**Kick-off: wearable fingertip haptic device**

Our buyer is an integrator that builds virtual-touch and remote-handling rigs for research laboratories. Their users can see a virtual object but cannot feel it. They need a device worn on one fingertip that touches the finger's pad, presses it, stretches the skin in any direction and then lets go. We expect to build 20 a year.

**What it must do**
- Move its contact point up to 4 mm from first touch, both into the pad and sideways along the skin.
- Press with a peak of 5 N, straight or slanted up to 45°, for a second or two. Hold 1.5 N straight for as long as the user grips.
- Cover a 4 mm stroke in 0.1 s.
- Leave the skin by at least 2 mm when nothing is being touched.

**What it must fit**
- Fingertips 14 to 18 mm wide and 11 to 14 mm thick.
- A space of 65 mm along the finger, 50 mm across it and 70 mm from back to pad side, at any position of the contact. Leads and anything limp that hangs loose don't count.
- No more than 30 g on the finger, leads excluded.
- The integrator's controller, which stands off the hand. It supplies 5 V, fused at 2 A, and can run the motion and current limits that we specify.

**Conditions**
- Dry indoor use, up to 30 °C. Nothing that rests on the skin may pass 43 °C, the usual limit for long contact.
- The wearer puts it on alone, with the other hand.
- Laboratories keep these for years, so a worn-out drive must be replaceable without scrapping the rest.

Processes and suppliers are open. Please come back with a layout, the force and heat budget, and a plain statement of anything that falls short.

# The design

**Three motions from the back of a nail**

The contact has to move in three directions, and the pad side must stay nearly empty, so the drives belong on the nail. A belt under the pad, wound by two motors, would be the lightest answer. It presses and stretches one way only, so it loses. Stacked slides would make each drive carry the next. I choose three cranks in parallel. Each crank ends in a ball joint, each ball pulls a link, and each link is hinged to a small platform under the pad. A leg then has 1 + 3 + 1 = 5 freedoms, so three legs leave the platform 6 − 3 = 3. The price is that the platform tilts as it moves sideways, by about 11° at 4 mm, since the contact hangs some 20 mm below the balls.

A bare 6 mm motor gives about 0.5 mN m, which is 0.04 N at an 11.5 mm crank. I need newtons, so the drive is a geared servo. Three of the common 9 g size would weigh 27 g and leave 3 g for everything else. The sub-micro size, 20 × 8.3 mm in plan, weighs about 3.75 g, or 11 g for three. Its 290:1 gear train, metal but for the first gear, gives 0.06 N m at stall and 0.03 N m rated.

Three servos end to end take 60 mm, and a front crank that points to the tip adds 8.9 mm, which is over the 65 mm space. Two back to back across the finger take 2 × 26 = 52 mm over their horns and screws, and the limit is 50. A second layer would add 20 mm to a depth that is already about 60. So they stand side by side in one row, 24.9 mm long, with their output axes across the finger.

If all three outputs faced one flank, the balls would lie in a line and nothing would resist a press beside it. I turn the front and rear outputs to one side and the third to the other. The front crank points to the tip, the rear one to the knuckle and the third to the tip. The balls then form a triangle with sides of 31 to 32 mm, and the links stand 120° apart.

The crank length follows from the travel. Finger thickness varies by 3 mm, the press takes 4 and letting go takes 2, so I need 9 mm. Between −40° and +22° an 8 mm crank gives 8 × (0.64 + 0.37) = 8.1 mm, which is short. The 11.5 mm crank gives 11.7.

Now the torque. The tactor sits 12.5 mm from the line of the two lower balls, and the lone ball sits 27.2 mm from it. In a straight 5 N press the lone leg takes 5 × 12.5/27.2 = 2.3 N, or 0.026 N m at its crank. In a 45° push across the finger, press and shear are 3.5 N each. The shear acts about 20 mm below the balls and adds 3.5 × 20/27.2 = 2.6 N. The leg then carries 1.6 + 2.6 = 4.2 N and its crank 0.048 N m. That is above the rating and below stall, so it is a peak that the controller allows for 2 s.

**Keeping links off the finger**

On the third leg, a straight link from hinge to ball would cut through the finger's flank. I make it an L, 8.7 mm out and 14.3 mm up, in a 3.9 mm square section. A nylon ball eye on an M2 stud completes the leg. One link shape serves all three legs. With 4.5 N along the line from ball to hinge, the elbow sits 8.3 mm off that line: 37 N mm on 9.9 mm³, about 4 MPa. The 1 mm inside corner raises that and isn't in the sum, so the elbow joins the platform in its fatigue test.

The platform has three unequal arms, because the tactor belongs under the middle of the finger and not at the triangle's centre. The front and rear arms are 2.3 mm thick at their forward rims and rise to a 4.0 mm spine. The tactor stands 5.7 mm above that spine, so 1.7 mm remains over it after a 4 mm press. The tactor is a turned stainless core under a bought rubber dome.

The body joins a frame round the servos, a hood over the fingertip, a saddle behind the nail and a tongue for the strap. Its sides are open between hood and saddle for the upper link, and the saddle's lower wing stops at 52° from the nail for the rear one. The cradle's radius is 10 mm, or 8 over 2 mm of foam. A finger 18 mm wide fits with the foam half pressed. The strap rings tongue and finger together, so it pulls the cradle down on both sides. Hook tape on its folded end closes on the strap's own pile.

At 20 a year no mould pays. The body, with its curved skin side, is printed in resin, standing on its flat back so that no support marks face the finger. Links and platform are filament-printed PLA. They lie flat, so their layers follow the outline, and holes that need accuracy are machined afterwards.

**Hinges that must not bind**

A screw straight through the link into the platform would clamp the link as it is tightened. I put a flanged stainless post between them. The M2 screw passes through the post, forms its thread in 4 mm of lug and clamps only the post. The journal is 3.5 mm long and the link is 3.3 mm thick under the screw's head, which leaves 0.2 mm of end play. The bore is reamed to 3.0 mm over a 2.97 mm journal. The hinge turns about 5° in use, so it needs no rolling bearing.

**Heat, leads and assembly**

The servos' motors sit at the end away from the finger. A held force is all heat, so the controller limits the mean current to 0.06 A a servo over 20 s and 0.12 A for all three over 60 s. The second is 0.6 W, which I estimate warms the block by 12 K. The leads leave the servos outside the frame, run back along its flanks and are tied to printed eyes.

Each servo slides into the frame output first, two from one flank and one from the other, until a trimmed stub stops in a blind keyway. A bead of silicone holds it. Horns, linings and strap follow. The linkage is built on the bench, slid in from the pad side and joined by three ball screws. To change a servo I open its lead tie, undo the three ball screws and lift the linkage away. Then I take off the servo's horn and any horn that crosses its way out, cut the silicone and slide it back out.

**Against the brief**

- Travel into the pad, 4 mm: met on a middling finger, from about −8° to +12° of crank. On an 11 mm tip with the foam half pressed the crank limit leaves about 3.5 mm: missed there on the lining alone. For fingers under 12 mm thick a firm 1 mm rubber pad, 11 × 7 mm, comes in the box. Removable tape holds it on the nail lining, which gives 3.5 + 1 = 4.5 mm, but it has to be changed between wearers. It must be tried on thin fingers, since foam pressed 0.5 mm flatter uses up the margin.
- Travel sideways, 4 mm: missed in part. With the limp pull loop sewn on 2.3 mm from the strap's front edge, the rear link would brush it past 3 mm toward the strap. I sew it on 7 mm from that edge, which gives 4.7 mm more room for the last 1 mm of stretch. How a limp loop hangs still has to be tried. On fingers over 17 mm wide the controller holds sideways stretch to 2 mm. A rear link that clears them means new legs and a new platform, so I ask the buyer: will 2 mm do there?
- 5 N peak: torque suffices near mid-travel, with 0.048 of 0.06 N m. To be tested at the ends.
- 1.5 N held: I estimate 1.8 N. To be tested.
- 4 mm in 0.1 s: 600°/s at 11.5 mm is 120 mm/s, or 0.03 s unloaded. To be tested under load.
- 2 mm off the skin: parked at −40°, I estimate 2 mm or more on the thickest finger. To be tested.
- Finger sizes: the cradle is 16 mm wide over its foam, 18 with half of it pressed, and open on the pad side. It takes them all, with the travel losses above.
- Space: met, at about 56 × 43 × 60 mm of the 65 × 50 × 70 allowed, with the contact at its extremes, where the tilted links swing out furthest.
- Mass: met, against 30 g. The design mass is 22 g, and my tally of the pieces comes nearer 23 with the plugs.
- Supply: met, with 3 × 0.35 = 1.05 A of the fused 2 A if all three stall.
- 43 °C: I estimate 42 °C in a 30 °C room. To be tested with a thermocouple. If it reads too high, the joint limit must drop to 0.10 A, which takes a sixth off the rise and leaves an estimated 1.8 × 0.10/0.12 = 1.5 N, with nothing to spare, so temperature and held force must then both be measured again.
- Put on with one hand: to be tested.
- Replaceable drive: met, since only the bead of silicone is cut and every other piece goes back on.

Some weak spots stay open. There is no force sensor, and no hard stop that limits the press. At stall the lone leg would let the tactor push about 11 N, so the 5 N limit rests on current sensing. The 5 V feed therefore needs a cut-off outside the controller's program, which opens when the three servos together stay above the current of a 5 N push, or above the joint limit for over a minute, since a program that hangs in a 5 N push would warm the block by 12 × 5/1.8 = 33 K. Its circuit has still to be designed, and its settings, and whether the tactor then yields, have to be tested. The model that follows leaves out the loose pad for thin fingers. It also has neither this cut-off nor the new legs and platform for wide fingers, and the cut-off holds up its release. The front crank, driven alone beyond about −33°, lays the rear link against the strap, so the controller lets it pass −30° only when the other two cranks have reached −30° as well. The platform's arm roots see an estimated 12.5 MPa at peak load, where printed PLA endures 10 to 15, so they may crack in use. Before release the platform needs wider arm roots or a stronger material, neither of which is drawn yet, and then a fatigue test.

design.py (build123d, millimetres) builds the pieces and their assembly, and ends with product, the parts list, where each made piece names the folder of its shop programs. Its other words: bodies: what moves as one, the first standing still; joins: how the copies of a body hold; joints: a tree, each at 0 in the pose drawn; loops: pins that close a linkage; couples: gears, screws, belts and cables; cables: drawn only; order: each copy with the way it comes from, and how far; show: about six seconds of the product at work; stands: false if it is held, hung or bolted down; mounted: what a wall, door or bench holds; in_place: wound, tied or threaded where it sits; carries: the load of its use; yearly: how many are made in a year; spec: the ratings, loads, sizes and flows of such a product; turn: leaves its place by turning; drives: what moves each axis; tools: tool points with their payload. Part 1 of 2:

FILE: design.py
"""Wearable 3-RSR fingertip haptic device: three servos on the nail move a tactor under the pad.

X runs along the finger from tip to knuckle, Y from pad to nail, Z across the finger.
"""
from math import acos, asin, atan2, cos, degrees, hypot, pi, radians, sin, sqrt, tan

from build123d import *


MIDDLE = 26.0  # the finger's middle plane above the floor
ON = (Align.CENTER, Align.CENTER, Align.MIN)
UNDER = (Align.CENTER, Align.CENTER, Align.MAX)

# Fasteners
M2, M2_PITCH, M2_CORE, M2_CLEAR = 2.0, 0.4, 1.6, 2.2
M2_PILOT, LEAD_IN = 1.7, 0.2  # in plastic, where the screw forms its own thread
PAN_HEAD, CHEESE_HEAD = (4.0, 1.2), (3.8, 1.3)  # DIN 85 and DIN 84, M2
NUT_AF, NUT_H = 4.0, 1.6  # ISO 4032, M2
HINGE_SCREW_L, TACTOR_SCREW_L = 8.0, 8.0

# Servo: origin on the output axis in the bottom face, the motor toward +Y
SERVO_L, SERVO_W, SERVO_H = 20.0, 8.3, 16.2
SERVO_AXIS, SERVO_MID = SERVO_W / 2, (SERVO_L - SERVO_W) / 2
SERVO_WALL, SERVO_CORNER, SERVO_EDGE = 0.6, 0.3, 0.25
COVER_H, CASE_H = 2.7, 12.2  # the two seams
BOSS_D, BOSS_H, HUMP_D, HUMP_H = 7.2, 5.0, 4.6, 2.4
DIMPLE_D, DIMPLE_H = 1.8, 0.1
CASE_SCREW_D, CASE_SCREW_L, CASE_HEAD, CASE_SCREW_IN, CASE_SCREW_SEAT = 0.8, 14.0, (1.6, 0.6), 0.85, 0.5
CORE_D, LEAD_Z = 0.85, 1.1  # one core of a lead, and where it leaves the cover
STUB, STUB_W, STUB_H, STUB_Z = 0.8, 4.0, 1.0, 9.6  # the ear at the lead's end is cut off flush, the other trimmed to this stub
SPLINE_D, SPLINE_TEETH, SPLINE_H = 3.6, 20, 2.7
PILLAR, DECK_Z, DECK_T, SEAT_H, RUN = 1.8, 11.2, 0.6, 2.0, 0.04
MOTOR_Y, MOTOR_D, MOTOR_L, MOTOR_SHAFT = 11.8, 6.0, 8.5, 0.7
PIN_Y, PIN_D = (8.0, 4.0), 0.8
POT_D, POT_H, POT_SHAFT, POT_TAG, POT_TAG_H = 6.0, 3.0, 0.9, 1.5, 0.8
BOARD_W, BOARD_Y, BOARD_Z, BOARD_T = 7.0, (-2.2, 8.0), 1.55, 0.6
CHIP, CHIP_Y = (4.0, 3.0, 1.0), 4.5
STOP_R, STOP_H, STOP_TRACK = 2.8, 0.8, 200  # the output's stop tab, and the degrees of its track
# Spur stages from the motor out: module, pinion teeth, wheel teeth, underside, face width
STAGES = [(0.2, 9, 29, 11.3, 0.8), (0.2, 9, 31, 12.2, 0.8), (0.2, 9, 31, 13.1, 1.0), (0.2, 9, 31, 14.2, 1.2), (0.25, 10, 22, 15.5, 2.4)]
SHAFT_Y = (MOTOR_Y, PIN_Y[0], PIN_Y[1], 0, PIN_Y[1], 0)  # rotor, four compound gears, output
SHIFT, BACKLASH, PRESSURE = 0.35, 0.03, 20
MOTOR_Z, POT_Z, GEAR_TOP = DECK_Z - DECK_T - MOTOR_L, DECK_Z - DECK_T - POT_H, sum(STAGES[-1][3:])
PIN_TOPS = (SERVO_H - 0.2, SERVO_H + HUMP_H - 0.15)
CASE_SCREWS = [(sx * (SERVO_W / 2 - CASE_SCREW_IN), SERVO_MID + sy * (SERVO_L / 2 - CASE_SCREW_IN)) for sx in (-1, 1) for sy in (-1, 1)]

# Horn and ball link
CRANK, SWING = 11.5, 45  # SWING: the servo's travel to each side of its centre pulse, from 1 to 2 ms
REST = -23  # where a crank stands at the centre pulse, with the tactor off the skin; the horn takes the nearest tooth and the controller trims it
PARK = -40  # where the controller draws the cranks to let go: the tactor is then 2 mm or more off the thickest finger
CRANK_RANGE = (-45, REST + SWING)  # the controller's limits; the longest pulse leaves the platform short of the hood
HUB_D, HUB_H, HORN_T, HORN_ROOT, HORN_TIP, HORN_END, HORN_BLEND = 4.9, 3.6, 1.3, 3.2, 2.9, 1.5, 2.0
HORN_Z = SERVO_H + BOSS_H + 0.2
HORN_SCREW_D, HORN_SCREW_L, HORN_HEAD = 1.4, 4.0, (2.4, 0.55)
BALL_SCREW_D, BALL_SCREW_L, BALL_HEAD = 1.2, 5.0, (1.9, 1.0)
BALL_D, BALL_DROP, BALL_FLAT, COLLAR_D, NECK_D, TILT = 4.0, 2.6, 1.7, 3.6, 2.3, 24
EYE_D, EYE_T, EYE_BLEND, SHANK_D, SOCKET_L = 6.2, 2.0, 9.0, 3.2, 13.1
STUD_L, STUD_HOLE = 10.0, 6.0  # threaded rod, half in the link and half in the socket

# Link: origin on the hinge axis, the short leg along X, the long one along Y
LINK_W, LINK_T, LINK_SHORT, LINK_LONG = 3.9, 3.9, 8.7, 14.3
LINK_BOSS, ELBOW_OUT, ELBOW_IN, BOSS_BLEND, EDGE = 7.1, 3.0, 1.0, 3.0, 0.3
HEAD_SEAT_D, HEAD_SEAT_H = 5.0, 0.6  # sinks the hinge screw's head; its floor is machined, measured from the link's other face

# Hinge post: a flanged sleeve that the link turns on. The screw passes through it, forms its thread in the lug and clamps the post there, never the link
PIVOT_D, PIVOT_PLAY, END_PLAY = 3.0, 0.03, 0.2  # the link's reamed bore, and the play round and along it
FLANGE_D, FLANGE_T = 5.0, 0.5
JOURNAL_L = LINK_T - HEAD_SEAT_H + END_PLAY
SCREW_WAY_D = 2.1

# Legs: servo's place in the row, output up or down, horn toward -X or +X, the arm's heading, hinge to ball along the arm
LEGS = {"front": (0, -1, -1, 210, 10.0), "rear": (1, -1, 1, 330, 7.7), "side": (2, 1, -1, 90, 8.3)}

# Platform and tactor
HUB = Vector(9.1, -26.0, MIDDLE - 1.1)  # the tactor's axis in the platform's outer face
PLATE_T, HINGE_DEPTH, CORNER, SPAN = 2.3, 2.6, 0.5, 30.0  # SPAN: a square that holds the whole platform
LUG_W, LUG_H, LUG_OUT, LUG_IN = 4.0, 6.0, 4.1, 3.3
BAR_Z, BAR_X, KNEE_Z = (-2.5, 2.0), (-0.1, 3.8), 1.4  # edges of the cross bar and of the bar to the rear arm
CROOK_R, ROOT_R = 8.0, 1.8  # the wide and the tight inside corners; the tight ones are eased for the reversing load
# The arms are PLATE_T thick only at their forward rims. On the finger's side they rise at 45 degrees to a spine, which ramps up into each lug
SPINE_T, RAMP_L, RAMP_R, STEP_R = 4.0, 2.6, 4.0, 1.0
BEVEL_END = -5.0  # the rear arm's bevel runs out here: the hub is as thick as the spine to its edges
TACTOR_D, TACTOR_FOOT, TACTOR_RIM = 5.6, 4.8, 0.1
TACTOR_H = 5.7  # spine, lugs and bosses stay off the skin through a 4 mm press; as drawn its tip is sunk 1.7 in the pad
POST_D, POST_H, POST_NOSE, POST_THREAD, POST_DRILL = 4.0, 4.9, 1.5, 3.0, 3.6  # the tactor's core

# Body: origin at the front servo's front face and pad-side end, in the finger's middle plane
FRAME_H, FRAME_END, FRAME_BACK, FRAME_EDGE, FIT, WINDOW_FIT = 9.4, 2.4, 2.9, 0.2, 0.1, 0.15
FRAME_L = 3 * SERVO_W + FRAME_END
# The cradle is 20 across, 16 over its foam and 18 with that half pressed. It takes a fingertip 14 to 18 wide and 11 to 14 thick.
# Over 17 wide the controller holds the sideways stretch to 2 mm, so that the rear link stays off the finger's flank.
FINGER_Y, RIM_Y, CRADLE_R, CRADLE_WALL, RIM_ROUND = -13.5, -15.0, 10.0, 1.5, 0.5
HOOD_R, HOOD_BLEND, NAIL_X, SADDLE_X = 8.5, 1.5, 8.3, 19.5
HOOD_X, HOOD_END = 6.3, 4.2  # the hood ends a little short, so that the side link passes
WING_ANGLE = 52  # the saddle's lower wing ends so far from the nail, so that the rear link passes
TONGUE_END, TONGUE_TOP, TONGUE_ROUND = 41.5, 1.6, 0.8  # the cradle runs on under the strap
SLOT_W, SLOT_T, SLOT_FLOOR = 11.0, 2.4, -2.0  # for two layers of 10 x 1 tape

# Foam
FOAM_T, RIM_W, RIM_PROUD, RIM_ANGLE, UPPER_ANGLE = 2.0, 3.6, 0.3, 164, 100
NAIL_PAD_ANGLE, TIP_PAD_W, TIP_PAD_ANGLE = 28, 7.0, 60
# The lining's three fields, on nail, saddle and tongue: where each starts and ends along X, and its first and last angle from the nail
LINING = [(NAIL_X, SADDLE_X, -NAIL_PAD_ANGLE, NAIL_PAD_ANGLE), (SADDLE_X, FRAME_L, -WING_ANGLE - 3, UPPER_ANGLE), (FRAME_L, TONGUE_END, -NAIL_PAD_ANGLE, NAIL_PAD_ANGLE)]

# Strap: loop tape, pile outward. It rings tongue and finger together, so it pulls the cradle down on both sides.
STRAP_W, STRAP_T, STRAP_X, LAYER_GAP = 10.0, 1.0, 29.5, 0.05
BUCKLE_Z, BUCKLE_Y, BUCKLE_BAR = 8.0, (-17.1, -6.4), 2.0
BAR_R = (BUCKLE_BAR + STRAP_T) / 2 + LAYER_GAP
INNER_Y, OUTER_Y = (SLOT_FLOOR + LAYER_GAP + STRAP_T / 2 + k * (STRAP_T + LAYER_GAP) for k in (0, 1))  # the two layers in the slot
EYE_R, EYE_Z, EDGE_R, EDGE_Z = (2.2, 4.0), (4.6, 5.8), 2.0, -3.3  # inner and outer turn of the buckle's eye, and the turn round the tongue's lower edge
WRAP, WRAP_R = Vector(-12.3, -0.9), 8.5  # the turn round a finger of 16
# Hook tab: hook tape, sewn to the pile of the strap's folded end with its hooks toward the finger's turn. Its tail is the length for a thicker finger.
HOOK_T, HOOK_LEAD, TAIL_W = 0.5, 4.0, 7.0  # the tail is narrowed on the side of the rear link
HOOK_R = WRAP_R + (STRAP_T + HOOK_T) / 2 + LAYER_GAP
LAP_R = HOOK_R + (STRAP_T + HOOK_T) / 2 + LAYER_GAP
END_ANGLE, END_RUN, STEP_ANGLE, TAIL_ANGLE, TAIL_R, TAIL_Y = 15, 4.0, 40, 98, 4.0, -13.6  # the angles count from the pad toward -Z


def round_finger(radius, angle):
    return WRAP + Vector(-radius, 0).rotate(Axis.Z, angle)


STRAP_END = round_finger(LAP_R, END_ANGLE) + Vector(0, -END_RUN).rotate(Axis.Z, END_ANGLE)
TAIL_TURN = round_finger(HOOK_R + TAIL_R + LAYER_GAP, TAIL_ANGLE)
# The tape's middle line runs round these centres (Y, Z, radius; + turns from +Y toward +Z)
STRAP_PATH = [
    (INNER_Y, EDGE_Z, 0), (INNER_Y - EYE_R[0], EYE_Z[0], EYE_R[0]),  # the fixed end, box-stitched to the layer above it
    (BUCKLE_Y[1], BUCKLE_Z, -BAR_R), (OUTER_Y - EYE_R[1], EYE_Z[1], -EYE_R[1]),  # the eye round the buckle's first bar
    (OUTER_Y - EDGE_R, EDGE_Z, -EDGE_R), (WRAP.X, WRAP.Y, -WRAP_R),  # through the tongue and round the finger
    (BUCKLE_Y[0], BUCKLE_Z, BAR_R), (WRAP.X, WRAP.Y, LAP_R), (STRAP_END.X, STRAP_END.Y, 0)]  # round the second bar and back
# The pull loop also keeps the strap's end from running out of the buckle. It is limp, and sewn on toward the knuckle, to stay out of the rear link's way
LOOP_W, LOOP_R, LOOP_FLAT, LOOP_X, LOOP_LEAN = 8.0, 2.8, 3.6, 36.5, 14
LOOP_PATH = [(0.1, -STRAP_T / 2, 0), *((s * LOOP_FLAT / 2, -STRAP_T / 2 - LOOP_R, -LOOP_R) for s in (1, -1)), (-0.1, -STRAP_T / 2, 0)]

# Leads, their ties and their plugs
TIE_X, TIE_Y, TIE_Z, TIE_WIRE, TIE_H = 21.8, -2.7, 6.6, 0.6, 6.6
LOW_TIE_X, LOW_TIE_Y, LOW_TIE_Z, LOW_TIE_H = 25.6, -1.8, -5.2, 2.8  # anchors the side servo's lead
TIE_EYE_D, TIE_EYE_HOLE, TIE_EYE_W = 3.0, 1.0, 1.2  # on the frame's flanks
PLUG_L, PLUG_W, PLUG_T, PLUG_PITCH = 14.0, 7.9, 2.7, 2.54  # JR servo plug
PLUGS = [Vector(49.0, 8.6 * k, PLUG_T / 2) for k in (2, 1, 0)]
FLAT = (0, -1, 0)
# Each lead between servo and plug, in the body's frame: point, direction, the way from its brown core to its yellow one
ROUTES = {
    "front": [((7.7, -2.3, 7.2), (1, 0, 0.2), (0, -0.95, 0.3)), ((13.0, -1.2, 8.1), (1, 0, 0.1), (-0.1, -0.7, 0.7)), ((17.5, -1.5, 8.6), (1, -0.1, 0.25), FLAT),
              ((TIE_X, TIE_Y, 10.8), (1, 0, 0.15), FLAT), ((29.5, 1.3, 9.0), (1, 0.45, -0.5), FLAT), ((34.0, 3.8, 3.6), (0.6, 0.35, -1), FLAT),
              ((40.0, 12.5, -17.0), (0.4, 0.55, -1), (0.3, -0.95, 0))],
    "rear": [((16.0, -2.4, 6.6), (1, 0, 0.2), (0, -0.95, -0.3)), ((TIE_X, TIE_Y, 8.8), (1, 0.1, 0.1), FLAT), ((28.0, 2.0, 6.8), (0.7, 0.9, -1), FLAT),
             ((31.0, 4.0, -0.5), (0.5, 0.15, -1), FLAT), ((39.5, 6.5, -18.0), (0.5, 0.25, -1), FLAT)],
    "side": [((23.6, -2.0, -7.0), (1, 0, -0.15), FLAT), ((LOW_TIE_X, LOW_TIE_Y, -7.2), (1, 0.25, 0), FLAT),
             ((29.6, 0.7, -7.8), (1, 0.4, -0.4), (0.3, -0.95, 0)), ((39.0, 1.0, -18.0), (0.6, 0, -1), FLAT)],
}


class Leg:
    """The places of one leg's servo, horn, ball, link and hinge, with the platform square to the body."""

    def __init__(self, row, up, way, heading, spread):
        rise = LINK_LONG + SOCKET_L
        hinge_y = HUB.Y + HINGE_DEPTH
        ball_y = hinge_y + sqrt(LINK_SHORT**2 + rise**2 - spread**2)
        tooth = 360 / SPLINE_TEETH
        clocked = way * up * tooth * round(REST / tooth)  # the horn on its spline
        self.swing = way * up * degrees(asin((ball_y - SERVO_AXIS) / CRANK)) - clocked
        self.servo = Location(((row + 0.5) * SERVO_W, SERVO_AXIS, MIDDLE - up * (CASE_H - FRAME_H / 2)), (0, 90 - 90 * up, 0))
        self.output = self.servo * Rot(0, 0, self.swing)
        self.horn = self.output * Pos(0, 0, HORN_Z) * Rot(0, 0, 90 - 90 * way * up + clocked)
        self.ball = self.horn * Pos(CRANK, 0, HUB_H - HORN_T - BALL_DROP)
        self.press = Vector(0, 0, way)  # turning about this presses the tactor in
        self.out = Vector(cos(radians(heading)), 0, sin(radians(heading)))
        self.across = Vector(0, 1, 0).cross(self.out)  # from the link toward its lug
        self.hinge = self.ball.position - self.out * spread - Vector(0, ball_y - hinge_y, 0)
        self.pivot = Location(Plane(self.hinge, x_dir=self.out, z_dir=-self.across))
        self.link = self.pivot * Rot(0, 0, degrees(atan2(LINK_SHORT, rise) - atan2(spread, ball_y - hinge_y)))
        self.link_end = self.link * Pos(LINK_SHORT, LINK_LONG, 0)
        along = (self.link_end.position - self.ball.position).normalized()
        self.socket = Location(Plane(self.ball.position, x_dir=along, z_dir=Vector(0, 0, 1) - along * along.Z))  # the eye lies level
        self.lug = self.hinge + self.across * (LINK_T / 2 + END_PLAY / 2 + FLANGE_T) - HUB
        self.post = self.pivot * Pos(0, 0, -LINK_T / 2 - END_PLAY / 2)

    def corner(self, out, across):
        """A point of the platform's outline, measured from the hinge on the lug's inner face."""
        point = self.lug + self.out * out + self.across * across
        return point.X, point.Z

    def meets(self, across, x=None, z=None):
        """Where an edge of this arm meets an edge of one of the platform's bars."""
        start_x, start_z = self.corner(0, across)
        return self.corner((x - start_x) / self.out.X if z is None else (z - start_z) / self.out.Z, across)

    def shaft(self, k):
        """Shaft k of the servo, counted from the rotor, turned so that its teeth mesh."""
        angle = self.swing
        for i in reversed(range(k, len(STAGES))):
            _, pinion, wheel, _, _ = STAGES[i]
            line = 90 if SHAFT_Y[i] > SHAFT_Y[i + 1] else -90
            angle = line + 180 + 180 / pinion - (angle - line) * wheel / pinion
        return self.servo * Pos(0, SHAFT_Y[k], 0) * Rot(0, 0, angle % 360)


legs = {name: Leg(*sizes) for name, sizes in LEGS.items()}
FRONT, REAR, SIDE = legs.values()


# ---------------------------------------------------------------- outlines


def polar(radius, angle):
    return radius * cos(angle), radius * sin(angle)


def teeth(module, count, shift):
    """An involute spur wheel, with a tooth on +X."""
    pitch, pressure, step = module * count / 2, radians(PRESSURE), 2 * pi / count
    tip, root = pitch + module * (0.9 + shift), pitch - module * (1.2 - shift)
    thickness = module * (pi / 2 + 2 * shift * tan(pressure)) - BACKLASH / 2

    def half(radius):
        there = acos(min(pitch * cos(pressure) / radius, 1))
        return thickness / (2 * pitch) + tan(pressure) - pressure - tan(there) + there

    radii, edges = (root, (root + tip) / 2, tip), []
    for k in range(count):
        rising, falling = [polar(r, k * step - half(r)) for r in radii], [polar(r, k * step + half(r)) for r in radii[::-1]]
        edges += [Edge.make_three_point_arc(*rising), Edge.make_line(rising[-1], falling[0]),
                  Edge.make_three_point_arc(*falling), Edge.make_line(falling[-1], polar(root, (k + 1) * step - half(root)))]
    return Face(Wire(edges))


def spline():
    """The servo's serrated output."""
    return Face(Wire.make_polygon([polar(SPLINE_D / 2 - 0.2 * (k % 2), pi * k / SPLINE_TEETH) for k in range(2 * SPLINE_TEETH)]))


def pot_flat():
    """The potentiometer's shaft, where its flat keys it to the output gear."""
    return Face(Wire.make_circle(POT_SHAFT / 2)) - Pos(0.8 * POT_SHAFT, 0) * Face(Wire.make_rect(POT_SHAFT, POT_SHAFT))


def case_room(z):
    """The inside of the servo's case between its four screw pillars."""
    wide, long = SERVO_W / 2, SERVO_L / 2
    quarter = [(wide - SERVO_WALL, long - PILLAR), (wide - PILLAR, long - PILLAR), (wide - PILLAR, long - SERVO_WALL)]
    half = quarter + [(-x, y) for x, y in quarter[::-1]]
    return Pos(0, SERVO_MID, z) * Face(Wire.make_polygon(half + [(-x, -y) for x, y in half]))


def runs(path):
    """The straights of a band that runs round the path's centres: start, end and heading of each."""
    straights = []
    for (ax, ay, ar), (bx, by, br) in zip(path, path[1:]):
        heading = atan2(by - ay, bx - ax) - asin((br - ar) / hypot(bx - ax, by - ay))
        straights.append((Vector(ax, ay) + right(heading, ar), Vector(bx, by) + right(heading, br), heading))
    return straights


def right(heading, distance):
    return Vector(sin(heading), -cos(heading)) * distance


def turns(path):
    """The signed angle through which the band turns at each inner centre."""
    straights = runs(path)
    return [(b[2] - a[2]) % (2 * pi if radius > 0 else -2 * pi) for a, b, (_, _, radius) in zip(straights, straights[1:], path[1:])]


def hook_path():
    """From under the strap's last free span, round the finger's turn, and off into the hanging tail."""
    heading = runs(STRAP_PATH)[-2][2]
    start = WRAP + right(heading, HOOK_R) - Vector(cos(heading), sin(heading)) * HOOK_LEAD
    return [(start.X, start.Y, 0), (WRAP.X, WRAP.Y, HOOK_R), (TAIL_TURN.X, TAIL_TURN.Y, -TAIL_R), (TAIL_Y, HOOK_T / 2 - MIDDLE, 0)]


def band(path, thickness=STRAP_T):
    """The section of a tape along the path."""
    straights, half = runs(path), thickness / 2
    ends = [(straights[0][0], straights[0][2]), straights[-1][1:]]
    edges = [Edge.make_line(point + right(heading, half), point - right(heading, half)) for point, heading in ends]
    for side in (half, -half):
        edges += [Edge.make_line(start + right(heading, side), end + right(heading, side)) for start, end, heading in straights]
        for (_, _, heading), turn, (x, y, radius) in zip(straights, turns(path), path[1:]):
            edges.append(Edge.make_three_point_arc(*(Vector(x, y) + right(heading + turn * part, radius + side) for part in (0, 0.5, 1))))
    return Face(Wire.combine(edges)[0])


# ---------------------------------------------------------------- made pieces


def make_body():
    finger, rim = Axis((0, FINGER_Y, 0), (1, 0, 0)), Plane.XZ.offset(-RIM_Y)
    with BuildPart() as body:
        # frame round the three servos
        with BuildSketch(Plane.XY.offset(-FRAME_H / 2)):
            with Locations((-FRAME_END, FINGER_Y)):
                Rectangle(FRAME_L + FRAME_END, SERVO_L + FRAME_BACK - FINGER_Y, align=Align.MIN)
        extrude(amount=FRAME_H)
        fillet(body.edges().filter_by(Axis.Y).group_by(Axis.X)[0], RIM_ROUND)
        chamfer(body.faces().sort_by(Axis.Y)[-1].edges(), FRAME_EDGE)
        # hood over the fingertip, blended into the frame
        with BuildSketch(Plane.XZ.offset(-FINGER_Y)):
            with BuildLine():
                crown = CenterArc((HOOD_X, 0), HOOD_R + CRADLE_WALL, 180, degrees(acos((HOOD_X - HOOD_END) / (HOOD_R + CRADLE_WALL))))
                Polyline(crown @ 1, (HOOD_END, 0), crown @ 0)
            make_face()
        revolve(axis=finger)
        fillet([edge for edge in body.faces().filter_by(GeomType.SPHERE).edges() if edge.center().Y > FINGER_Y + FIT and edge.center().X < HOOD_END - FIT], HOOD_BLEND)
        # saddle behind the nail; the sides are open between it and the hood, for the links
        with BuildSketch(Plane.YZ.offset(SADDLE_X)):
            with Locations((FINGER_Y, 0)):
                Circle(CRADLE_R + CRADLE_WALL)
                for angle in (-WING_ANGLE, -90):
                    Rectangle(2 * CRADLE_R, 2 * CRADLE_R, rotation=angle, align=(Align.MIN, Align.MAX), mode=Mode.SUBTRACT)
        extrude(amount=FRAME_L - SADDLE_X)
        # tongue for the strap
        with BuildSketch(Plane.YZ.offset(FRAME_L)) as tongue:
            with Locations((TONGUE_TOP, 0)):
                Rectangle(TONGUE_TOP - FINGER_Y, FRAME_H, align=(Align.MAX, Align.CENTER))
            fillet(tongue.vertices().group_by(Axis.X)[-1], TONGUE_ROUND)
        extrude(amount=TONGUE_END - FRAME_L)
        # room for the finger, which narrows into the hood
        with BuildSketch():
            with BuildLine():
                tip = CenterArc((HOOD_X, FINGER_Y), HOOD_R, 180, -degrees(acos((HOOD_X - HOOD_END) / HOOD_R)))
                Polyline(tip @ 1, (NAIL_X, FINGER_Y + CRADLE_R), (TONGUE_END, FINGER_Y + CRADLE_R), (TONGUE_END, FINGER_Y), tip @ 0)
            make_face()
        revolve(axis=finger, mode=Mode.SUBTRACT)
        split(bisect_by=rim, keep=Keep.BOTTOM)
        # straight seats for the rim's foam and the tip pad
        with BuildSketch(rim):
            with Locations((HOOD_X, 0)):
                Circle(HOOD_R + LAYER_GAP)
        extrude(amount=RIM_PROUD - RIM_W, mode=Mode.SUBTRACT)
        with Locations((NAIL_X, FINGER_Y, 0)):
            Cylinder(CRADLE_R, TIP_PAD_W + 2 * FIT, arc_size=90, rotation=(0, 0, 90), align=(Align.MIN, Align.MIN, Align.CENTER), mode=Mode.SUBTRACT)
        # no sharp edge toward the skin
        fillet([edge for edge in body.edges().group_by(Axis.Y)[0] if edge.length > 2 * CRADLE_WALL], RIM_ROUND)
        fillet([edge for edge in body.edges().filter_by(Axis.X) if edge.center().Z < -FRAME_H / 2 - 1], RIM_ROUND)
        fillet(body.faces().sort_by(Axis.X)[-1].edges(), RIM_ROUND)
        # window for the servos, with a lead-in from both flanks
        with Locations((1.5 * SERVO_W, SERVO_L / 2, 0)):
            Box(3 * SERVO_W + 2 * WINDOW_FIT, SERVO_L + 2 * WINDOW_FIT, FRAME_H, mode=Mode.SUBTRACT)
        # Each servo goes in output first, so that its lead never enters the window. Its stub runs down a keyway in the back wall and stops on the floor
        with Locations(*(Pos(0, 0, -MIDDLE) * leg.servo * Pos(0, SERVO_L - SERVO_AXIS, 0) for leg in legs.values())):
            Box(STUB_W + 2 * WINDOW_FIT, 2 * (STUB + WINDOW_FIT), STUB_Z + STUB_H, align=ON, mode=Mode.SUBTRACT)
        chamfer([edge for face in body.faces().filter_by(Plane.XY) for wire in face.inner_wires() for edge in wire.edges()], EDGE)
        # eyes for the ties that anchor the leads
        for x, y, z in ((TIE_X, TIE_Y, TIE_Z), (LOW_TIE_X, LOW_TIE_Y, LOW_TIE_Z)):
            with BuildSketch(Plane.XZ.offset(-y)):
                SlotCenterPoint((x, 0.8 * z), (x, z), TIE_EYE_D)
            extrude(amount=TIE_EYE_W / 2, both=True)
            with Locations(Plane((x, y, z), z_dir=(0, 1, 0))):
                Cylinder(TIE_EYE_HOLE / 2, TIE_EYE_W, mode=Mode.SUBTRACT)
        # slot through the tongue, its floor rounded where the strap bears on it
        with Locations((STRAP_X + STRAP_W / 2, SLOT_FLOOR + SLOT_T / 2, 0)):
            Box(SLOT_W, SLOT_T, FRAME_H, mode=Mode.SUBTRACT)
        fillet([edge for edge in body.edges(Select.LAST).filter_by(Axis.X) if edge.center().Y < SLOT_FLOOR + FIT], TONGUE_ROUND)
    return body.part


def make_foam_arc(radius, width, angle):
    """A strip of foam curved about Z, its middle toward -X."""
    with BuildPart() as foam:
        with BuildSketch(Plane.XZ.rotated((0, 0, 180 - angle / 2))):
            with Locations((radius - FOAM_T / 2, 0)):
                Rectangle(FOAM_T, width)
        revolve(axis=Axis.Z, revolution_arc=angle)
    return foam.part


def make_hood_lining():
    return make_foam_arc(HOOD_R, RIM_W, RIM_ANGLE)


def make_tip_pad():
    """Lines the hood's crown, over the nail's edge"""
    return make_foam_arc(CRADLE_R, TIP_PAD_W, TIP_PAD_ANGLE)


def make_saddle_lining():
    """Origin on the finger's axis; its narrow fields run forward over the nail and back under the tongue."""
    with BuildPart() as lining:
        for start, end, first, last in LINING:
            with BuildSketch(Plane.XY.rotated((first, 0, 0))):
                with Locations((start, CRADLE_R - FOAM_T)):
                    Rectangle(end - start, FOAM_T, align=Align.MIN)
            revolve(axis=Axis.X, revolution_arc=last - first)
    return lining.part


def make_strap():
    with BuildPart() as strap:
        extrude(Plane.YZ * band(STRAP_PATH), STRAP_W, dir=(1, 0, 0))
    return strap.part


def make_hook_tab():
    with BuildPart() as tab:
        extrude(Plane.YZ * band(hook_path(), HOOK_T), STRAP_W, dir=(1, 0, 0))
        # the tail is narrower than the lap
        with BuildSketch(Plane.YZ):
            with Locations(WRAP):
                Rectangle(2 * MIDDLE, MIDDLE, rotation=STEP_ANGLE, align=(Align.CENTER, Align.MAX))
        extrude(amount=STRAP_W - TAIL_W, mode=Mode.SUBTRACT)
    return tab.part


def make_pull_loop():
    with BuildPart() as loop:
        extrude(Pos(0, 0, -LOOP_W / 2) * band(LOOP_PATH), LOOP_W, dir=(0, 0, 1))
    return loop.part


def make_link():
    half = LINK_W / 2
    with BuildPart() as link:
        with BuildSketch(Plane.XY.offset(-LINK_T / 2)) as outline:
            Polygon((0, -half), (LINK_SHORT + half, -half), (LINK_SHORT + half, LINK_LONG),
                    (LINK_SHORT - half, LINK_LONG), (LINK_SHORT - half, half), (0, half), align=None)
            Circle(LINK_BOSS / 2)
            fillet([v for v in outline.vertices() if 0 < v.X < LINK_BOSS / 2], BOSS_BLEND)
            fillet(outline.vertices().sort_by_distance((LINK_SHORT + half, -half, 0))[0], ELBOW_OUT)
            fillet(outline.vertices().sort_by_distance((LINK_SHORT - half, half, 0))[0], ELBOW_IN)
        extrude(amount=LINK_T)
        chamfer(link.faces().filter_by(Plane.XY).edges(), EDGE)
        # bore for the hinge post, with a lead-in on the lug's side
        with Locations((0, 0, LINK_T / 2)):
            CounterBoreHole(PIVOT_D / 2, HEAD_SEAT_D / 2, HEAD_SEAT_H)
        chamfer(link.faces().sort_by(Axis.Z)[0].inner_wires()[0].edge(), LEAD_IN)
        # pilot for the socket's stud
        with Locations(Plane((LINK_SHORT, LINK_LONG, 0), z_dir=(0, 1, 0))):
            CounterSinkHole(M2_PILOT / 2, M2_PILOT / 2 + LEAD_IN, STUD_HOLE, 90)
    return link.part


def arm_profile(leg, floor, foot, top, radius):
    """An arm seen from its side and drawn right across the platform: floor thick up to foot, then rising to the lug's height at top, both measured inward from the hinge."""
    with BuildPart() as arm:
        with BuildSketch(Plane((leg.lug.X, 0, leg.lug.Z), x_dir=leg.out, z_dir=-leg.across)) as side:
            Polygon((-SPAN, 0), (SPAN, 0), (SPAN, LUG_H), (-top, LUG_H), (-foot, floor), (-SPAN, floor), align=None)
            fillet(side.vertices().sort_by_distance((-foot, floor, 0))[0], radius)
        extrude(amount=SPAN, both=True)
    return arm.part


def make_platform():
    """Origin on the tactor's axis in the outer face; the lugs stand toward the finger, +Y."""
    rise, (rim_x, rim_z) = LUG_H - PLATE_T, FRONT.corner(0, LUG_W)
    with BuildPart() as platform:
        with BuildSketch(Plane.XZ) as outline:
            Polygon(SIDE.meets(0, z=BAR_Z[1]), FRONT.meets(LUG_W, z=BAR_Z[1]), FRONT.corner(LUG_OUT, LUG_W), FRONT.corner(LUG_OUT, 0),
                    FRONT.meets(0, z=BAR_Z[0]), (BAR_X[0], BAR_Z[0]), REAR.meets(LUG_W, x=BAR_X[0]), REAR.corner(LUG_OUT, LUG_W),
                    REAR.corner(LUG_OUT, 0), REAR.meets(0, x=BAR_X[1]), (BAR_X[1], BAR_Z[0]), SIDE.meets(LUG_W, z=KNEE_Z),
                    SIDE.corner(LUG_OUT, LUG_W), SIDE.corner(LUG_OUT, 0), align=None)
            for radius, corners in ((CROOK_R, [FRONT.meets(0, z=BAR_Z[0]), (BAR_X[1], BAR_Z[0])]),
                                    (ROOT_R, [SIDE.meets(0, z=BAR_Z[1]), (BAR_X[0], BAR_Z[0]), REAR.meets(0, x=BAR_X[1])]),
                                    (CORNER, [leg.corner(LUG_OUT, across) for leg in legs.values() for across in (0, LUG_W)])):
                fillet([outline.vertices().sort_by_distance((*corner, 0))[0] for corner in corners], radius)
        extrude(amount=-LUG_H)
        chamfer(platform.faces().filter_by(Plane.XZ).edges(), EDGE)
        # room over the spine; the side lug lies under the pad, so its ramp is cut out of it, clear of the skin
        with BuildPart(mode=Mode.SUBTRACT):
            Box(SPAN, LUG_H, SPAN, align=(Align.CENTER, Align.MIN, Align.CENTER))
            for leg in legs.values():
                top = LUG_IN - RAMP_L if leg is SIDE else LUG_IN
                add(arm_profile(leg, SPINE_T, top + RAMP_L, top, RAMP_R), mode=Mode.SUBTRACT)
        # bevels along the forward rims of the front and the rear arm, which end in a radius at their lugs
        with BuildPart(mode=Mode.SUBTRACT):
            with BuildSketch(Plane((rim_x, PLATE_T, rim_z), x_dir=FRONT.across, z_dir=FRONT.out)):
                Polygon((0, 0), (rise, rise), (-rise, rise), align=None)
            extrude(amount=-SPAN / 2)
            with BuildSketch(Plane.XZ.offset(-PLATE_T)):
                SlotCenterPoint((BAR_X[0] - CORNER, 2 * BEVEL_END), (BAR_X[0] - CORNER, BEVEL_END - CORNER), 2 * CORNER)
            extrude(amount=-rise, taper=-45)
            for leg in legs.values():
                add(arm_profile(leg, PLATE_T, LUG_IN, LUG_IN, STEP_R), mode=Mode.SUBTRACT)
        with Locations(Plane.XZ):
            CounterSinkHole(M2_CLEAR / 2, M2_CLEAR / 2 + LEAD_IN, counter_sink_angle=90)
        # pilot through each lug, in which the hinge screw forms a thread of 2 d
        with Locations(*(Plane(leg.lug, z_dir=-leg.across) for leg in legs.values())):
            CounterSinkHole(M2_PILOT / 2, M2_PILOT / 2 + LEAD_IN, LUG_W, 90)
    return platform.part


def make_hinge_post():
    """Origin on the flange's face that the link runs against: the journal above, the flange below."""
    with BuildPart() as post:
        Cylinder((PIVOT_D - PIVOT_PLAY) / 2, JOURNAL_L, align=ON)
        chamfer(post.faces().sort_by(Axis.Z)[-1].edges(), LEAD_IN / 2)
        Cylinder(FLANGE_D / 2, FLANGE_T, align=UNDER)
        Hole(SCREW_WAY_D / 2)
    return post.part


def make_tactor_core():
    with BuildPart() as core:
        Cylinder(POST_D / 2, POST_H, align=ON)
        fillet(core.faces().sort_by(Axis.Z)[-1].edges(), POST_NOSE)
        Cylinder(M2 / 2, POST_THREAD, align=ON, mode=Mode.SUBTRACT)
        Cylinder(M2_CORE / 2, POST_DRILL, align=ON, mode=Mode.SUBTRACT)
    return core.part


# ---------------------------------------------------------------- bought pieces


def make_tactor_cap():
    radius = TACTOR_D / 2
    with BuildPart() as cap:
        with BuildSketch(Plane.XZ):
            with BuildLine():
                dome = CenterArc((0, TACTOR_H - radius), radius, 0, 90)
                skirt = TangentArc(dome @ 0, (TACTOR_FOOT / 2, TACTOR_RIM), tangent=(0, -1))
                Line(skirt @ 1, (POST_D / 2, TACTOR_RIM))
                FilletPolyline((POST_D / 2, TACTOR_RIM), (POST_D / 2, POST_H), (0, POST_H), radius=POST_NOSE)
                Line((0, POST_H), dome @ 1)
            make_face()
        revolve(axis=Axis.Z)
    return cap.part


def make_screw(d, length, head, slotted=False, rounding=0.5):
    """Origin under the head, which has a slot or a cross recess."""
    head_d, head_h = head
    with BuildPart() as screw:
        Cylinder(head_d / 2, head_h, align=ON)
        fillet(screw.faces().sort_by(Axis.Z)[-1].edges(), rounding * head_h)
        Cylinder(d / 2, length, align=UNDER)
        chamfer(screw.faces().sort_by(Axis.Z)[0].edges(), d / 10)
        with Locations((0, 0, head_h)):
            if slotted:
                Box(head_d, d / 4, head_h / 2, align=UNDER, mode=Mode.SUBTRACT)
            else:
                for turn in (0, 90):
                    Box(0.6 * head_d, head_d / 6, 0.7 * head_h, rotation=(0, 0, turn), align=UNDER, mode=Mode.SUBTRACT)
    return screw.part


def make_nut():
    with BuildPart() as nut:
        Cylinder(0.58 * NUT_AF, NUT_H, align=ON)
        chamfer(nut.edges().filter_by(GeomType.CIRCLE), EDGE)
        with BuildSketch():
            RegularPolygon(NUT_AF / 2, 6, major_radius=False)
        extrude(amount=NUT_H, mode=Mode.INTERSECT)
        Hole(M2 / 2)
    return nut.part


def make_stud():
    with BuildPart() as stud:
        Cylinder(M2 / 2, STUD_L, align=UNDER)
        chamfer(stud.edges().filter_by(GeomType.CIRCLE), LEAD_IN)
    return stud.part


def make_ball():
    """Origin at the ball's centre; the flared collar bears on the horn."""
    radius = BALL_D / 2
    neck, flat = (NECK_D / 2, sqrt(radius**2 - (NECK_D / 2) ** 2)), (sqrt(radius**2 - BALL_FLAT**2), -BALL_FLAT)
    with BuildPart() as ball:
        with BuildSketch(Plane.XZ):
            with BuildLine():
                ThreePointArc(flat, (radius, 0), neck)
                Polyline(neck, (COLLAR_D / 2, BALL_DROP - 0.2), (COLLAR_D / 2, BALL_DROP), (BALL_SCREW_D / 2, BALL_DROP), (BALL_SCREW_D / 2, -BALL_FLAT), flat)
            make_face()
        revolve(axis=Axis.Z)
    return ball.part


def make_socket():
    """Origin at the eye's centre, the shank along X."""
    root = EYE_D / 2 - 0.5
    with BuildPart() as socket:
        with BuildSketch(Plane.XY.offset(-EYE_T / 2)) as eye:
            Circle(EYE_D / 2)
            Rectangle(0.6 * SOCKET_L, EYE_T, align=(Align.MIN, Align.CENTER))
            fillet([v for v in eye.vertices() if 0 < v.X < EYE_D / 2], EYE_BLEND)
        extrude(amount=EYE_T)
        fillet(socket.faces().filter_by(Plane.XY).edges(), EDGE)
        with BuildSketch():
            with BuildLine():
                neck = TangentArc((0.55 * SOCKET_L, SHANK_D / 2), (root, EYE_T / 2 - EDGE), tangent=(-1, 0))
                Polyline(neck @ 0, (SOCKET_L, SHANK_D / 2), (SOCKET_L, 0), (root, 0), neck @ 1)
            make_face()
        revolve(axis=Axis.X)
        Sphere((BALL_D + RUN) / 2, mode=Mode.SUBTRACT)
        with Locations(Plane.YZ.offset(SOCKET_L)):
            Cylinder(M2_PILOT / 2, STUD_HOLE, align=UNDER, mode=Mode.SUBTRACT)
    return socket.part


def make_horn():
    """Origin on the shaft at the hub's underside, the arm along X, cut off square behind the ball's hole."""
    with BuildPart() as horn:
        with BuildSketch(Plane.XY.offset(HUB_H - HORN_T)) as arm:
            Polygon((0, -HORN_ROOT / 2), (CRANK + HORN_END, -HORN_TIP / 2), (CRANK + HORN_END, HORN_TIP / 2), (0, HORN_ROOT / 2), align=None)
            Circle(HUB_D / 2)
            fillet([v for v in arm.vertices() if 0 < v.X < HUB_D / 2], HORN_BLEND)
        extrude(amount=HORN_T)
        Cylinder(HUB_D / 2, HUB_H, align=ON)
        fillet(horn.faces().sort_by(Axis.Z)[-1].edges(), SERVO_EDGE)
        extrude(spline(), SPLINE_H, dir=(0, 0, 1), mode=Mode.SUBTRACT)
        Hole((HORN_SCREW_D + FIT) / 2)
        with Locations((CRANK, 0)):
            Hole((BALL_SCREW_D + FIT) / 2)
    return horn.part


def make_servo_cover():
    with BuildPart() as cover:
        with BuildSketch():
            with Locations((0, SERVO_MID)):
                RectangleRounded(SERVO_W, SERVO_L, SERVO_CORNER)
        extrude(amount=COVER_H)
        fillet(cover.faces().sort_by(Axis.Z)[0].edges(), SERVO_EDGE)
        extrude(case_room(SERVO_WALL), COVER_H, dir=(0, 0, 1), mode=Mode.SUBTRACT)
        # ledges under the board
        with Locations(*((side * BOARD_W / 2, sum(BOARD_Y) / 2, SERVO_WALL) for side in (-1, 1))):
            Box(1, BOARD_W, BOARD_Z - SERVO_WALL, align=ON)
        # sunk corners for the screw heads
        with Locations(*CASE_SCREWS):
            Cylinder(1.5 * CASE_SCREW_IN, CASE_SCREW_SEAT, align=ON, mode=Mode.SUBTRACT)
            Hole(CASE_SCREW_D / 2 + RUN)
        # notch for the lead, and the gate's dimple
        with Locations((0, -SERVO_AXIS, 0)):
            Box(3.5 * CORE_D, 2.5 * SERVO_WALL, LEAD_Z + 0.7 * CORE_D, align=ON, mode=Mode.SUBTRACT)
        with Locations((0, SERVO_MID)):
            Cylinder(DIMPLE_D / 2, DIMPLE_H, align=ON, mode=Mode.SUBTRACT)
    return cover.part


def make_servo_case():
    with BuildPart() as case:
        with BuildSketch(Plane.XY.offset(COVER_H)):
            with Locations((0, SERVO_MID)):
                RectangleRounded(SERVO_W, SERVO_L, SERVO_CORNER)
        extrude(amount=CASE_H - COVER_H)
        extrude(case_room(DECK_Z), CASE_H, dir=(0, 0, 1), mode=Mode.SUBTRACT)
        extrude(case_room(COVER_H), DECK_Z - DECK_T - COVER_H, dir=(0, 0, 1), mode=Mode.SUBTRACT)
        # seats of motor and potentiometer under the deck, and holes for pinion, shaft and pins
        for y, seat, hole in ((MOTOR_Y, MOTOR_D, 2.6), (0, POT_D, 1.2)):
            with Locations((0, y, DECK_Z - DECK_T)):
                Cylinder(seat / 2 + SERVO_WALL, SEAT_H, align=UNDER)
                Cylinder(seat / 2, SEAT_H, align=UNDER, mode=Mode.SUBTRACT)
                Cylinder(hole / 2, DECK_T, align=ON, mode=Mode.SUBTRACT)
        with Locations(*((0, y, DECK_Z) for y in PIN_Y)):
            Cylinder(PIN_D, SEAT_H, align=UNDER)
            Cylinder(PIN_D / 2, SEAT_H - SERVO_WALL, align=UNDER, mode=Mode.SUBTRACT)
        with Locations(*CASE_SCREWS):
            Hole(CASE_SCREW_D / 2 + RUN)
        # what is left of the ear at the motor's end
        with Locations((0, SERVO_L - SERVO_AXIS + STUB / 2, STUB_Z)):
            Box(STUB_W, STUB, STUB_H, align=ON)
    return case.part


def make_servo_top():
    roof, ceiling = SERVO_H - SERVO_WALL, GEAR_TOP + RUN
    with BuildPart() as top:
        with BuildSketch(Plane.XY.offset(CASE_H)):
            with Locations((0, SERVO_MID)):
                RectangleRounded(SERVO_W, SERVO_L, SERVO_CORNER)
        extrude(amount=SERVO_H - CASE_H)
        fillet(top.faces().sort_by(Axis.Z)[-1].edges(), SERVO_EDGE)
        for y, d, height in ((PIN_Y[1], HUMP_D, HUMP_H), (0, BOSS_D, BOSS_H)):
            with Locations((0, y, SERVO_H)):
                Cylinder(d / 2, height, align=ON)
            fillet(top.faces().sort_by(Axis.Z)[-1].edges(), 2 * SERVO_EDGE)
        # gear room, the output's plain bush and stop track, and the pins' upper seats
        extrude(case_room(CASE_H), roof - CASE_H, dir=(0, 0, 1), mode=Mode.SUBTRACT)
        for y, d in ((PIN_Y[1], HUMP_D), (0, BOSS_D)):
            with Locations((0, y, roof)):
                Cylinder(d / 2 - SERVO_WALL, ceiling - roof, align=ON, mode=Mode.SUBTRACT)
        Hole(SPLINE_D / 2 + RUN)
        with BuildSketch(Plane.XZ.rotated((0, 0, -90 - STOP_TRACK / 2))):
            with Locations((0, ceiling)):
                Rectangle(STOP_R + FIT, STOP_H + FIT, align=Align.MIN)
        revolve(axis=Axis.Z, revolution_arc=STOP_TRACK, mode=Mode.SUBTRACT)
        for y, end in zip(PIN_Y, PIN_TOPS):
            with Locations((0, y, roof)):
                Cylinder(PIN_D / 2, end - roof, align=ON, mode=Mode.SUBTRACT)
        with Locations(*((x, y, CASE_H) for x, y in CASE_SCREWS)):
            Cylinder(CASE_SCREW_D / 2, roof - CASE_H, align=ON, mode=Mode.SUBTRACT)
    return top.part


def make_servo_motor():
    """Coreless motor: can, brush cap and the magnet that stands inside the coil"""
    with BuildPart() as motor:
        with Locations((0, 0, MOTOR_Z)):
            Cylinder(MOTOR_D / 2, MOTOR_L, align=ON)
        with Locations((0, 0, MOTOR_Z + 1.0)):
            Cylinder(MOTOR_D / 2 - 0.35, MOTOR_L - 1.5, align=ON, mode=Mode.SUBTRACT)
        with Locations((0, 0, MOTOR_Z + MOTOR_L)):
            Cylinder(MOTOR_D / 2 - 0.9, MOTOR_L - 1.8, align=UNDER)
            Cylinder((MOTOR_SHAFT + RUN) / 2, MOTOR_L - 0.4, align=UNDER, mode=Mode.SUBTRACT)
    return motor.part


def make_servo_rotor():
    """Coil cup, shaft and pinion"""
    module, pinion, _, z, width = STAGES[0]
    with BuildPart() as rotor:
        with Locations((0, 0, MOTOR_Z + 1.1)):
            Cylinder(MOTOR_D / 2 - 0.45, MOTOR_L - 2.2, align=ON)
        with Locations((0, 0, MOTOR_Z + 1.7)):
            Cylinder(MOTOR_D / 2 - 0.8, MOTOR_L, align=ON, mode=Mode.SUBTRACT)
        with Locations((0, 0, z)):
            Cylinder(MOTOR_SHAFT / 2, z - MOTOR_Z - 0.5, align=UNDER)
        extrude(Pos(0, 0, z) * teeth(module, pinion, SHIFT), width, dir=(0, 0, 1))
    return rotor.part


def make_servo_gear(k):
    """Compound gear k: the wheel of one stage under the pinion of the next"""
    (module, _, wheel, z, width), (next_module, pinion, _, next_z, next_width) = STAGES[k - 1 : k + 1]
    with BuildPart() as gear:
        extrude(Pos(0, 0, z) * teeth(module, wheel, -SHIFT), width, dir=(0, 0, 1))
        extrude(Pos(0, 0, z + width) * teeth(next_module, pinion, SHIFT), next_z + next_width - z - width, dir=(0, 0, 1))
        with Locations((0, 0, z)):
            Hole(((PIN_D if SHAFT_Y[k] else POT_SHAFT) + RUN) / 2)
    return gear.part


def make_servo_output():
    """Last wheel with its stop tab, journal and spline"""
    module, _, wheel, z, width = STAGES[-1]
    with BuildPart() as output:
        extrude(Pos(0, 0, z) * teeth(module, wheel, -SHIFT), width, dir=(0, 0, 1))
        with Locations((0, 0, GEAR_TOP)):
            Cylinder(SPLINE_D / 2, HORN_Z - GEAR_TOP, align=ON)
            Box(STOP_H, STOP_R, STOP_H, align=(Align.CENTER, Align.MAX, Align.MIN))
        extrude(Pos(0, 0, HORN_Z) * spline(), SPLINE_H, dir=(0, 0, 1))
        extrude(Pos(0, 0, z) * pot_flat(), width, dir=(0, 0, 1), mode=Mode.SUBTRACT)
        with Locations((0, 0, HORN_Z + SPLINE_H)):
            Cylinder(HORN_SCREW_D / 2, HORN_SCREW_L, align=UNDER, mode=Mode.SUBTRACT)
    return output.part


def make_servo_pot():
    """Housing with the carbon track on its floor, and three tags"""
    with BuildPart() as pot:
        with Locations((0, 0, POT_Z)):
            Cylinder(POT_D / 2, POT_H, align=ON)
            with Locations(*((k * POT_TAG, POT_TAG) for k in (-1, 0, 1))):
                Box(0.7, 0.3, POT_TAG_H, align=UNDER)
        with Locations((0, 0, POT_Z + POT_H / 3)):
            Cylinder(POT_D / 2 - SERVO_WALL, POT_H / 3, align=ON, mode=Mode.SUBTRACT)
            Cylinder((POT_SHAFT + RUN) / 2, POT_H, align=ON, mode=Mode.SUBTRACT)
    return pot.part


def make_servo_wiper():
    """The potentiometer's rotor and shaft"""
    foot, key = POT_Z + POT_H / 3 + RUN, STAGES[-1][3]
    with BuildPart() as wiper:
        with Locations((0, 0, foot)):
            Cylinder(POT_D / 2 - SERVO_WALL - 0.2, POT_H / 3 - 2 * RUN, align=ON)
            Cylinder(POT_SHAFT / 2, key - foot, align=ON)
        extrude(Pos(0, 0, key) * pot_flat(), GEAR_TOP - key, dir=(0, 0, 1))
    return wiper.part


def make_servo_pin(k):
    with BuildPart() as pin:
        with Locations((0, 0, PIN_TOPS[k])):
            Cylinder(PIN_D / 2, PIN_TOPS[k] - DECK_Z + SEAT_H - SERVO_WALL, align=UNDER)
    return pin.part


def make_servo_board():
    """With two 0603 capacitors beside the chip"""
    with BuildPart() as board:
        with Locations((0, sum(BOARD_Y) / 2, BOARD_Z)):
            Box(BOARD_W, BOARD_Y[1] - BOARD_Y[0], BOARD_T, align=ON)
        with Locations(*((side * (BOARD_W + CHIP[0]) / 4, CHIP_Y, BOARD_Z + BOARD_T) for side in (-1, 1))):
            Box(0.8, 1.6, 0.8, align=ON)
    return board.part


def make_servo_chip():
    """Pulse decoder and H-bridge"""
    with BuildPart() as chip:
        Box(*CHIP, align=ON)
    return chip.part

def make_plug():
    """Three-way plug, keyed by two bevels; the lead enters at X = 0."""
    with BuildPart() as plug:
        Box(PLUG_L, PLUG_W, PLUG_T, align=(Align.MIN, Align.CENTER, Align.CENTER))
        chamfer(plug.edges().filter_by(Axis.X).group_by(Axis.Z)[-1], 0.6)
        with GridLocations(0, PLUG_PITCH, 1, 3):
            Box(4, 1.6, 1.6, mode=Mode.SUBTRACT)  # for the crimp
            with Locations((PLUG_L, 0, 0)):
                Box(12, 0.9, 0.9, mode=Mode.SUBTRACT)  # for the pin
            with Locations((PLUG_L / 2, 0, PLUG_T / 2)):
                Box(3, 1.3, 0.8, mode=Mode.SUBTRACT)  # the contact's latch
    return plug.part


def make_ring(length, width, bar):
    """A rounded rectangle of round bar, measured along its middle."""
    with BuildSketch() as plan:
        RectangleRounded(length, width, 1.1)
    path = plan.wire()
    with BuildPart() as ring:
        with BuildSketch(Plane(path @ 0, z_dir=path % 0)):
            Circle(bar / 2)
        sweep(path=path)
    return ring.part


def make_buckle():
    return make_ring(STRAP_W + 2 * FIT + BUCKLE_BAR, BUCKLE_Y[1] - BUCKLE_Y[0], BUCKLE_BAR)


def make_lead_tie():
    return make_ring(TIE_H, 3 * CORE_D + TIE_WIRE, TIE_WIRE)


def make_short_lead_tie():
    return make_ring(LOW_TIE_H, 3 * CORE_D + TIE_WIRE, TIE_WIRE)


if __name__ == "__main__":
    every, worn = list(legs.values()), Pos(0, 0, MIDDLE)
    stitches = round_finger(LAP_R + STRAP_T / 2, END_ANGLE)
    inside, outside = Pos(HUB) * Pos(0, SPINE_T, 0) * Rot(-90, 0, 0), Pos(HUB) * Rot(90, 0, 0)
    cover, case, top, output = make_servo_cover(), make_servo_case(), make_servo_top(), make_servo_output()
    motor, rotor, pot, wiper, board, chip = make_servo_motor(), make_servo_rotor(), make_servo_pot(), make_servo_wiper(), make_servo_board(), make_servo_chip()
    gears, pins = {k: make_servo_gear(k) for k in (1, 2, 3, 4)}, [make_servo_pin(k) for k in (0, 1)]
    horn, ball, socket, stud, link, plug = make_horn(), make_ball(), make_socket(), make_stud(), make_link(), make_plug()
    post = make_hinge_post()
    case_screw, horn_screw = make_screw(CASE_SCREW_D, CASE_SCREW_L, CASE_HEAD), make_screw(HORN_SCREW_D, HORN_SCREW_L, HORN_HEAD)
    ball_screw, hinge_screw = make_screw(BALL_SCREW_D, BALL_SCREW_L, BALL_HEAD), make_screw(M2, HINGE_SCREW_L, PAN_HEAD, slotted=True, rounding=0.85)
    tactor_screw = make_screw(M2, TACTOR_SCREW_L, CHEESE_HEAD, slotted=True, rounding=0.2)
    assembly = Compound(children=[
        worn * make_body(),  # Body-1
        worn * Pos(HOOD_X, RIM_Y + RIM_W / 2 - RIM_PROUD, 0) * Rot(90, 0, 0) * make_hood_lining(),  # Hood lining-1
        worn * Pos(NAIL_X, FINGER_Y, 0) * Rot(0, 0, TIP_PAD_ANGLE / 2 - 90) * make_tip_pad(),  # Tip pad-1
        worn * Pos(0, FINGER_Y, 0) * make_saddle_lining(),  # Saddle lining-1
        worn * Pos(STRAP_X, 0, 0) * make_strap(),  # Strap-1
        worn * Pos(STRAP_X, 0, 0) * make_hook_tab(),  # Hook tab-1
        worn * Pos(LOOP_X, stitches.X, stitches.Y) * Rot(END_ANGLE, LOOP_LEAN, 0) * make_pull_loop(),  # Pull loop-1
        worn * Pos(STRAP_X + STRAP_W / 2, sum(BUCKLE_Y) / 2, BUCKLE_Z) * make_buckle(),  # Buckle-1
        *[leg.servo * cover for leg in every],  # Servo cover
        *[leg.servo * case for leg in every],  # Servo case
        *[leg.servo * top for leg in every],  # Servo top
        *[leg.servo * Pos(x, y, CASE_SCREW_SEAT) * Rot(180, 0, 0) * case_screw for leg in every for x, y in CASE_SCREWS],  # Case screw
        *[leg.servo * Pos(0, MOTOR_Y, 0) * motor for leg in every],  # Servo motor
        *[leg.shaft(0) * rotor for leg in every],  # Servo rotor
        *[leg.shaft(1) * gears[1] for leg in every],  # Servo first gear
        *[leg.shaft(2) * gears[2] for leg in every],  # Servo second gear
        *[leg.shaft(3) * gears[3] for leg in every],  # Servo third gear
        *[leg.shaft(4) * gears[4] for leg in every],  # Servo fourth gear
        *[leg.servo * Pos(0, PIN_Y[0], 0) * pins[0] for leg in every],  # Servo short pin
        *[leg.servo * Pos(0, PIN_Y[1], 0) * pins[1] for leg in every],  # Servo long pin
        *[leg.output * output for leg in every],  # Servo output
        *[leg.servo * pot for leg in every],  # Servo potentiometer
        *[leg.output * wiper for leg in every],  # Servo wiper
        *[leg.servo * board for leg in every],  # Servo board
        *[leg.servo * Pos(0, CHIP_Y, BOARD_Z + BOARD_T) * chip for leg in every],  # Servo chip
        *[leg.horn * horn for leg in every],  # Horn
        *[leg.horn * Pos(0, 0, HUB_H) * horn_screw for leg in every],  # Horn screw
        *[leg.ball * ball for leg in every],  # Ball
        *[leg.horn * Pos(CRANK, 0, HUB_H) * ball_screw for leg in every],  # Ball screw
        *[leg.socket * socket for leg in every],  # Socket
        *[leg.link_end * Pos(0, STUD_L / 2, 0) * Rot(-90, 0, 0) * stud for leg in every],  # Stud
        *[leg.link * link for leg in every],  # Link
        *[leg.post * post for leg in every],  # Hinge post
        *[leg.post * Pos(0, 0, JOURNAL_L) * Rot(0, 0, -20) * hinge_screw for leg in every],  # Hinge screw
        Pos(HUB) * make_platform(),  # Platform-1
        inside * make_tactor_core(),  # Tactor core-1
        inside * make_tactor_cap(),  # Tactor cap-1
        outside * Rot(0, 0, 15) * make_nut(),  # Tactor nut-1
        outside * Pos(0, 0, NUT_H) * Rot(0, 0, 100) * tactor_screw,  # Tactor screw-1
        *[Pos(at) * plug for at in PLUGS],  # Plug
        worn * Pos(TIE_X, TIE_Y, TIE_Z + (TIE_H + TIE_EYE_HOLE - TIE_WIRE) / 2) * Rot(0, 90, 0) * make_lead_tie(),  # Lead tie-1
        worn * Pos(LOW_TIE_X, LOW_TIE_Y, LOW_TIE_Z - (LOW_TIE_H + TIE_EYE_HOLE - TIE_WIRE) / 2) * Rot(0, 90, 0) * make_short_lead_tie(),  # Short lead tie-1
    ])


# ---------------------------------------------------------------- the product


def lead(name, leg, plug_at):
    """A flat lead's three cores: from the pads under the servo's board, through the cover's notch, along its route, into its plug."""
    stations = [((leg.servo * Pos(0, y, LEAD_Z)).position, (0, -1, 0), (-1, 0, 0)) for y in (BOARD_Y[0] + 1, 1 - SERVO_AXIS)]
    stations += [(Vector(point) + Vector(0, 0, MIDDLE), way, across) for point, way, across in ROUTES[name]]
    stations += [(plug_at + Vector(x, 0, 0), (1, 0, 0), Vector(FLAT) * (PLUG_PITCH / CORE_D)) for x in (-0.2, 1.9)]
    return [{"d": CORE_D, "finish": colour, "through": [["frame", point + Vector(across) * (k * CORE_D), Vector(way).normalized()] for point, way, across in stations]}
            for k, colour in ((-1, BROWN), (0, RED), (1, YELLOW))]


def servo_wires(leg):
    """Two wires from the board to the motor, and three to the potentiometer."""

    def wire(colour, way, *points):
        return {"d": 0.4, "finish": colour, "through": [["frame", (leg.servo * Pos(point)).position, way] for point in points]}

    return [*(wire(NYLON, (0, 1, 0), (x, BOARD_Y[1] - 1, BOARD_Z - 0.2), (x, MOTOR_Y, MOTOR_Z - 0.2)) for x in (-MOTOR_D / 5, MOTOR_D / 5)),
            *(wire(RED, leg.servo.z_axis.direction, (x, POT_TAG, BOARD_Z + BOARD_T), (x, POT_TAG, POT_Z - POT_TAG_H)) for x in (-POT_TAG, 0, POT_TAG))]


def made(folder, material, finish, *threads):
    return {"folder": folder, "material": material, "finish": finish, **({"threads": threads} if threads else {})}


def bought(name, material, finish, grams, *threads):
    return {"bought": name, "material": material, "finish": finish, "grams": grams, **({"threads": threads} if threads else {})}


def male(d, pitch, length):
    return {"male": True, "d": d, "pitch": pitch, "from": [0, 0, 0], "to": [0, 0, -length]}


def female(d, pitch, start, end, x=0, y=0):
    return {"male": False, "d": d, "pitch": pitch, "from": [x, y, start], "to": [x, y, end]}


def put(copies, way, travel):
    return {"put": copies.split(", ") if isinstance(copies, str) else copies, "from": way, "travel": travel}


SERVO = "sub-micro metal-gear servo 20 x 8.3, 4.8 V 0.35 A, 0.06 N m, spur gearbox 290:1"
BALL_LINK = "ball link, 4 mm ball, M2 shank"
BLUE, NYLON, BLACK, BROWN, RED, YELLOW = "#0a9bd8 plastic", "#f2f2ee plastic", "#141414 plastic", "#6b3423 plastic", "#c8161c plastic", "#e8b020 plastic"
SCREW_STEEL, GEAR_STEEL = "bolt steel 23MnB4", "case-hardening steel 16MnCr5"
TRAIN = ["rotor", "first gear", "second gear", "third gear", "fourth gear", "output"]
SERVO_PARTS = ["cover", "case", "top", "motor", "short pin", "long pin", "potentiometer", "wiper", "board", "chip", *TRAIN]
NUMBERED = [(n, name, leg) for n, (name, leg) in enumerate(legs.items(), 1)]
PEAK_FORCE = 5.0  # newtons at the tactor
# Front, rear and side crank, and seconds
SHOW = [
    ((REST, REST, REST), 0.7),  # stand off the skin by 3 mm
    ((-8, -9, -8), 0.4),  # touch it
    ((12, 11, 12), 0.7),  # press 4 mm into the pad
    ((12, -11, 0), 0.7),  # at a press of 2 mm, stretch it 3 mm toward the tip
    ((-9, -10, 12), 0.6),  # to one side
    ((-12, 11, 1), 0.7),  # toward the knuckle
    ((10, 9, -10), 0.7),  # to the other side
    ((PARK, PARK, PARK), 0.8),  # let go
    ((0, 0, 0), 0.7),
]

product = {
    "name": "Wearable 3-RSR fingertip haptic device",
    "yearly": 20,
    "pieces": {
        "Body": made("body", "resin", "#deded4 plastic"),
        "Hood lining": made("hood_lining", "foam", "black foam"),
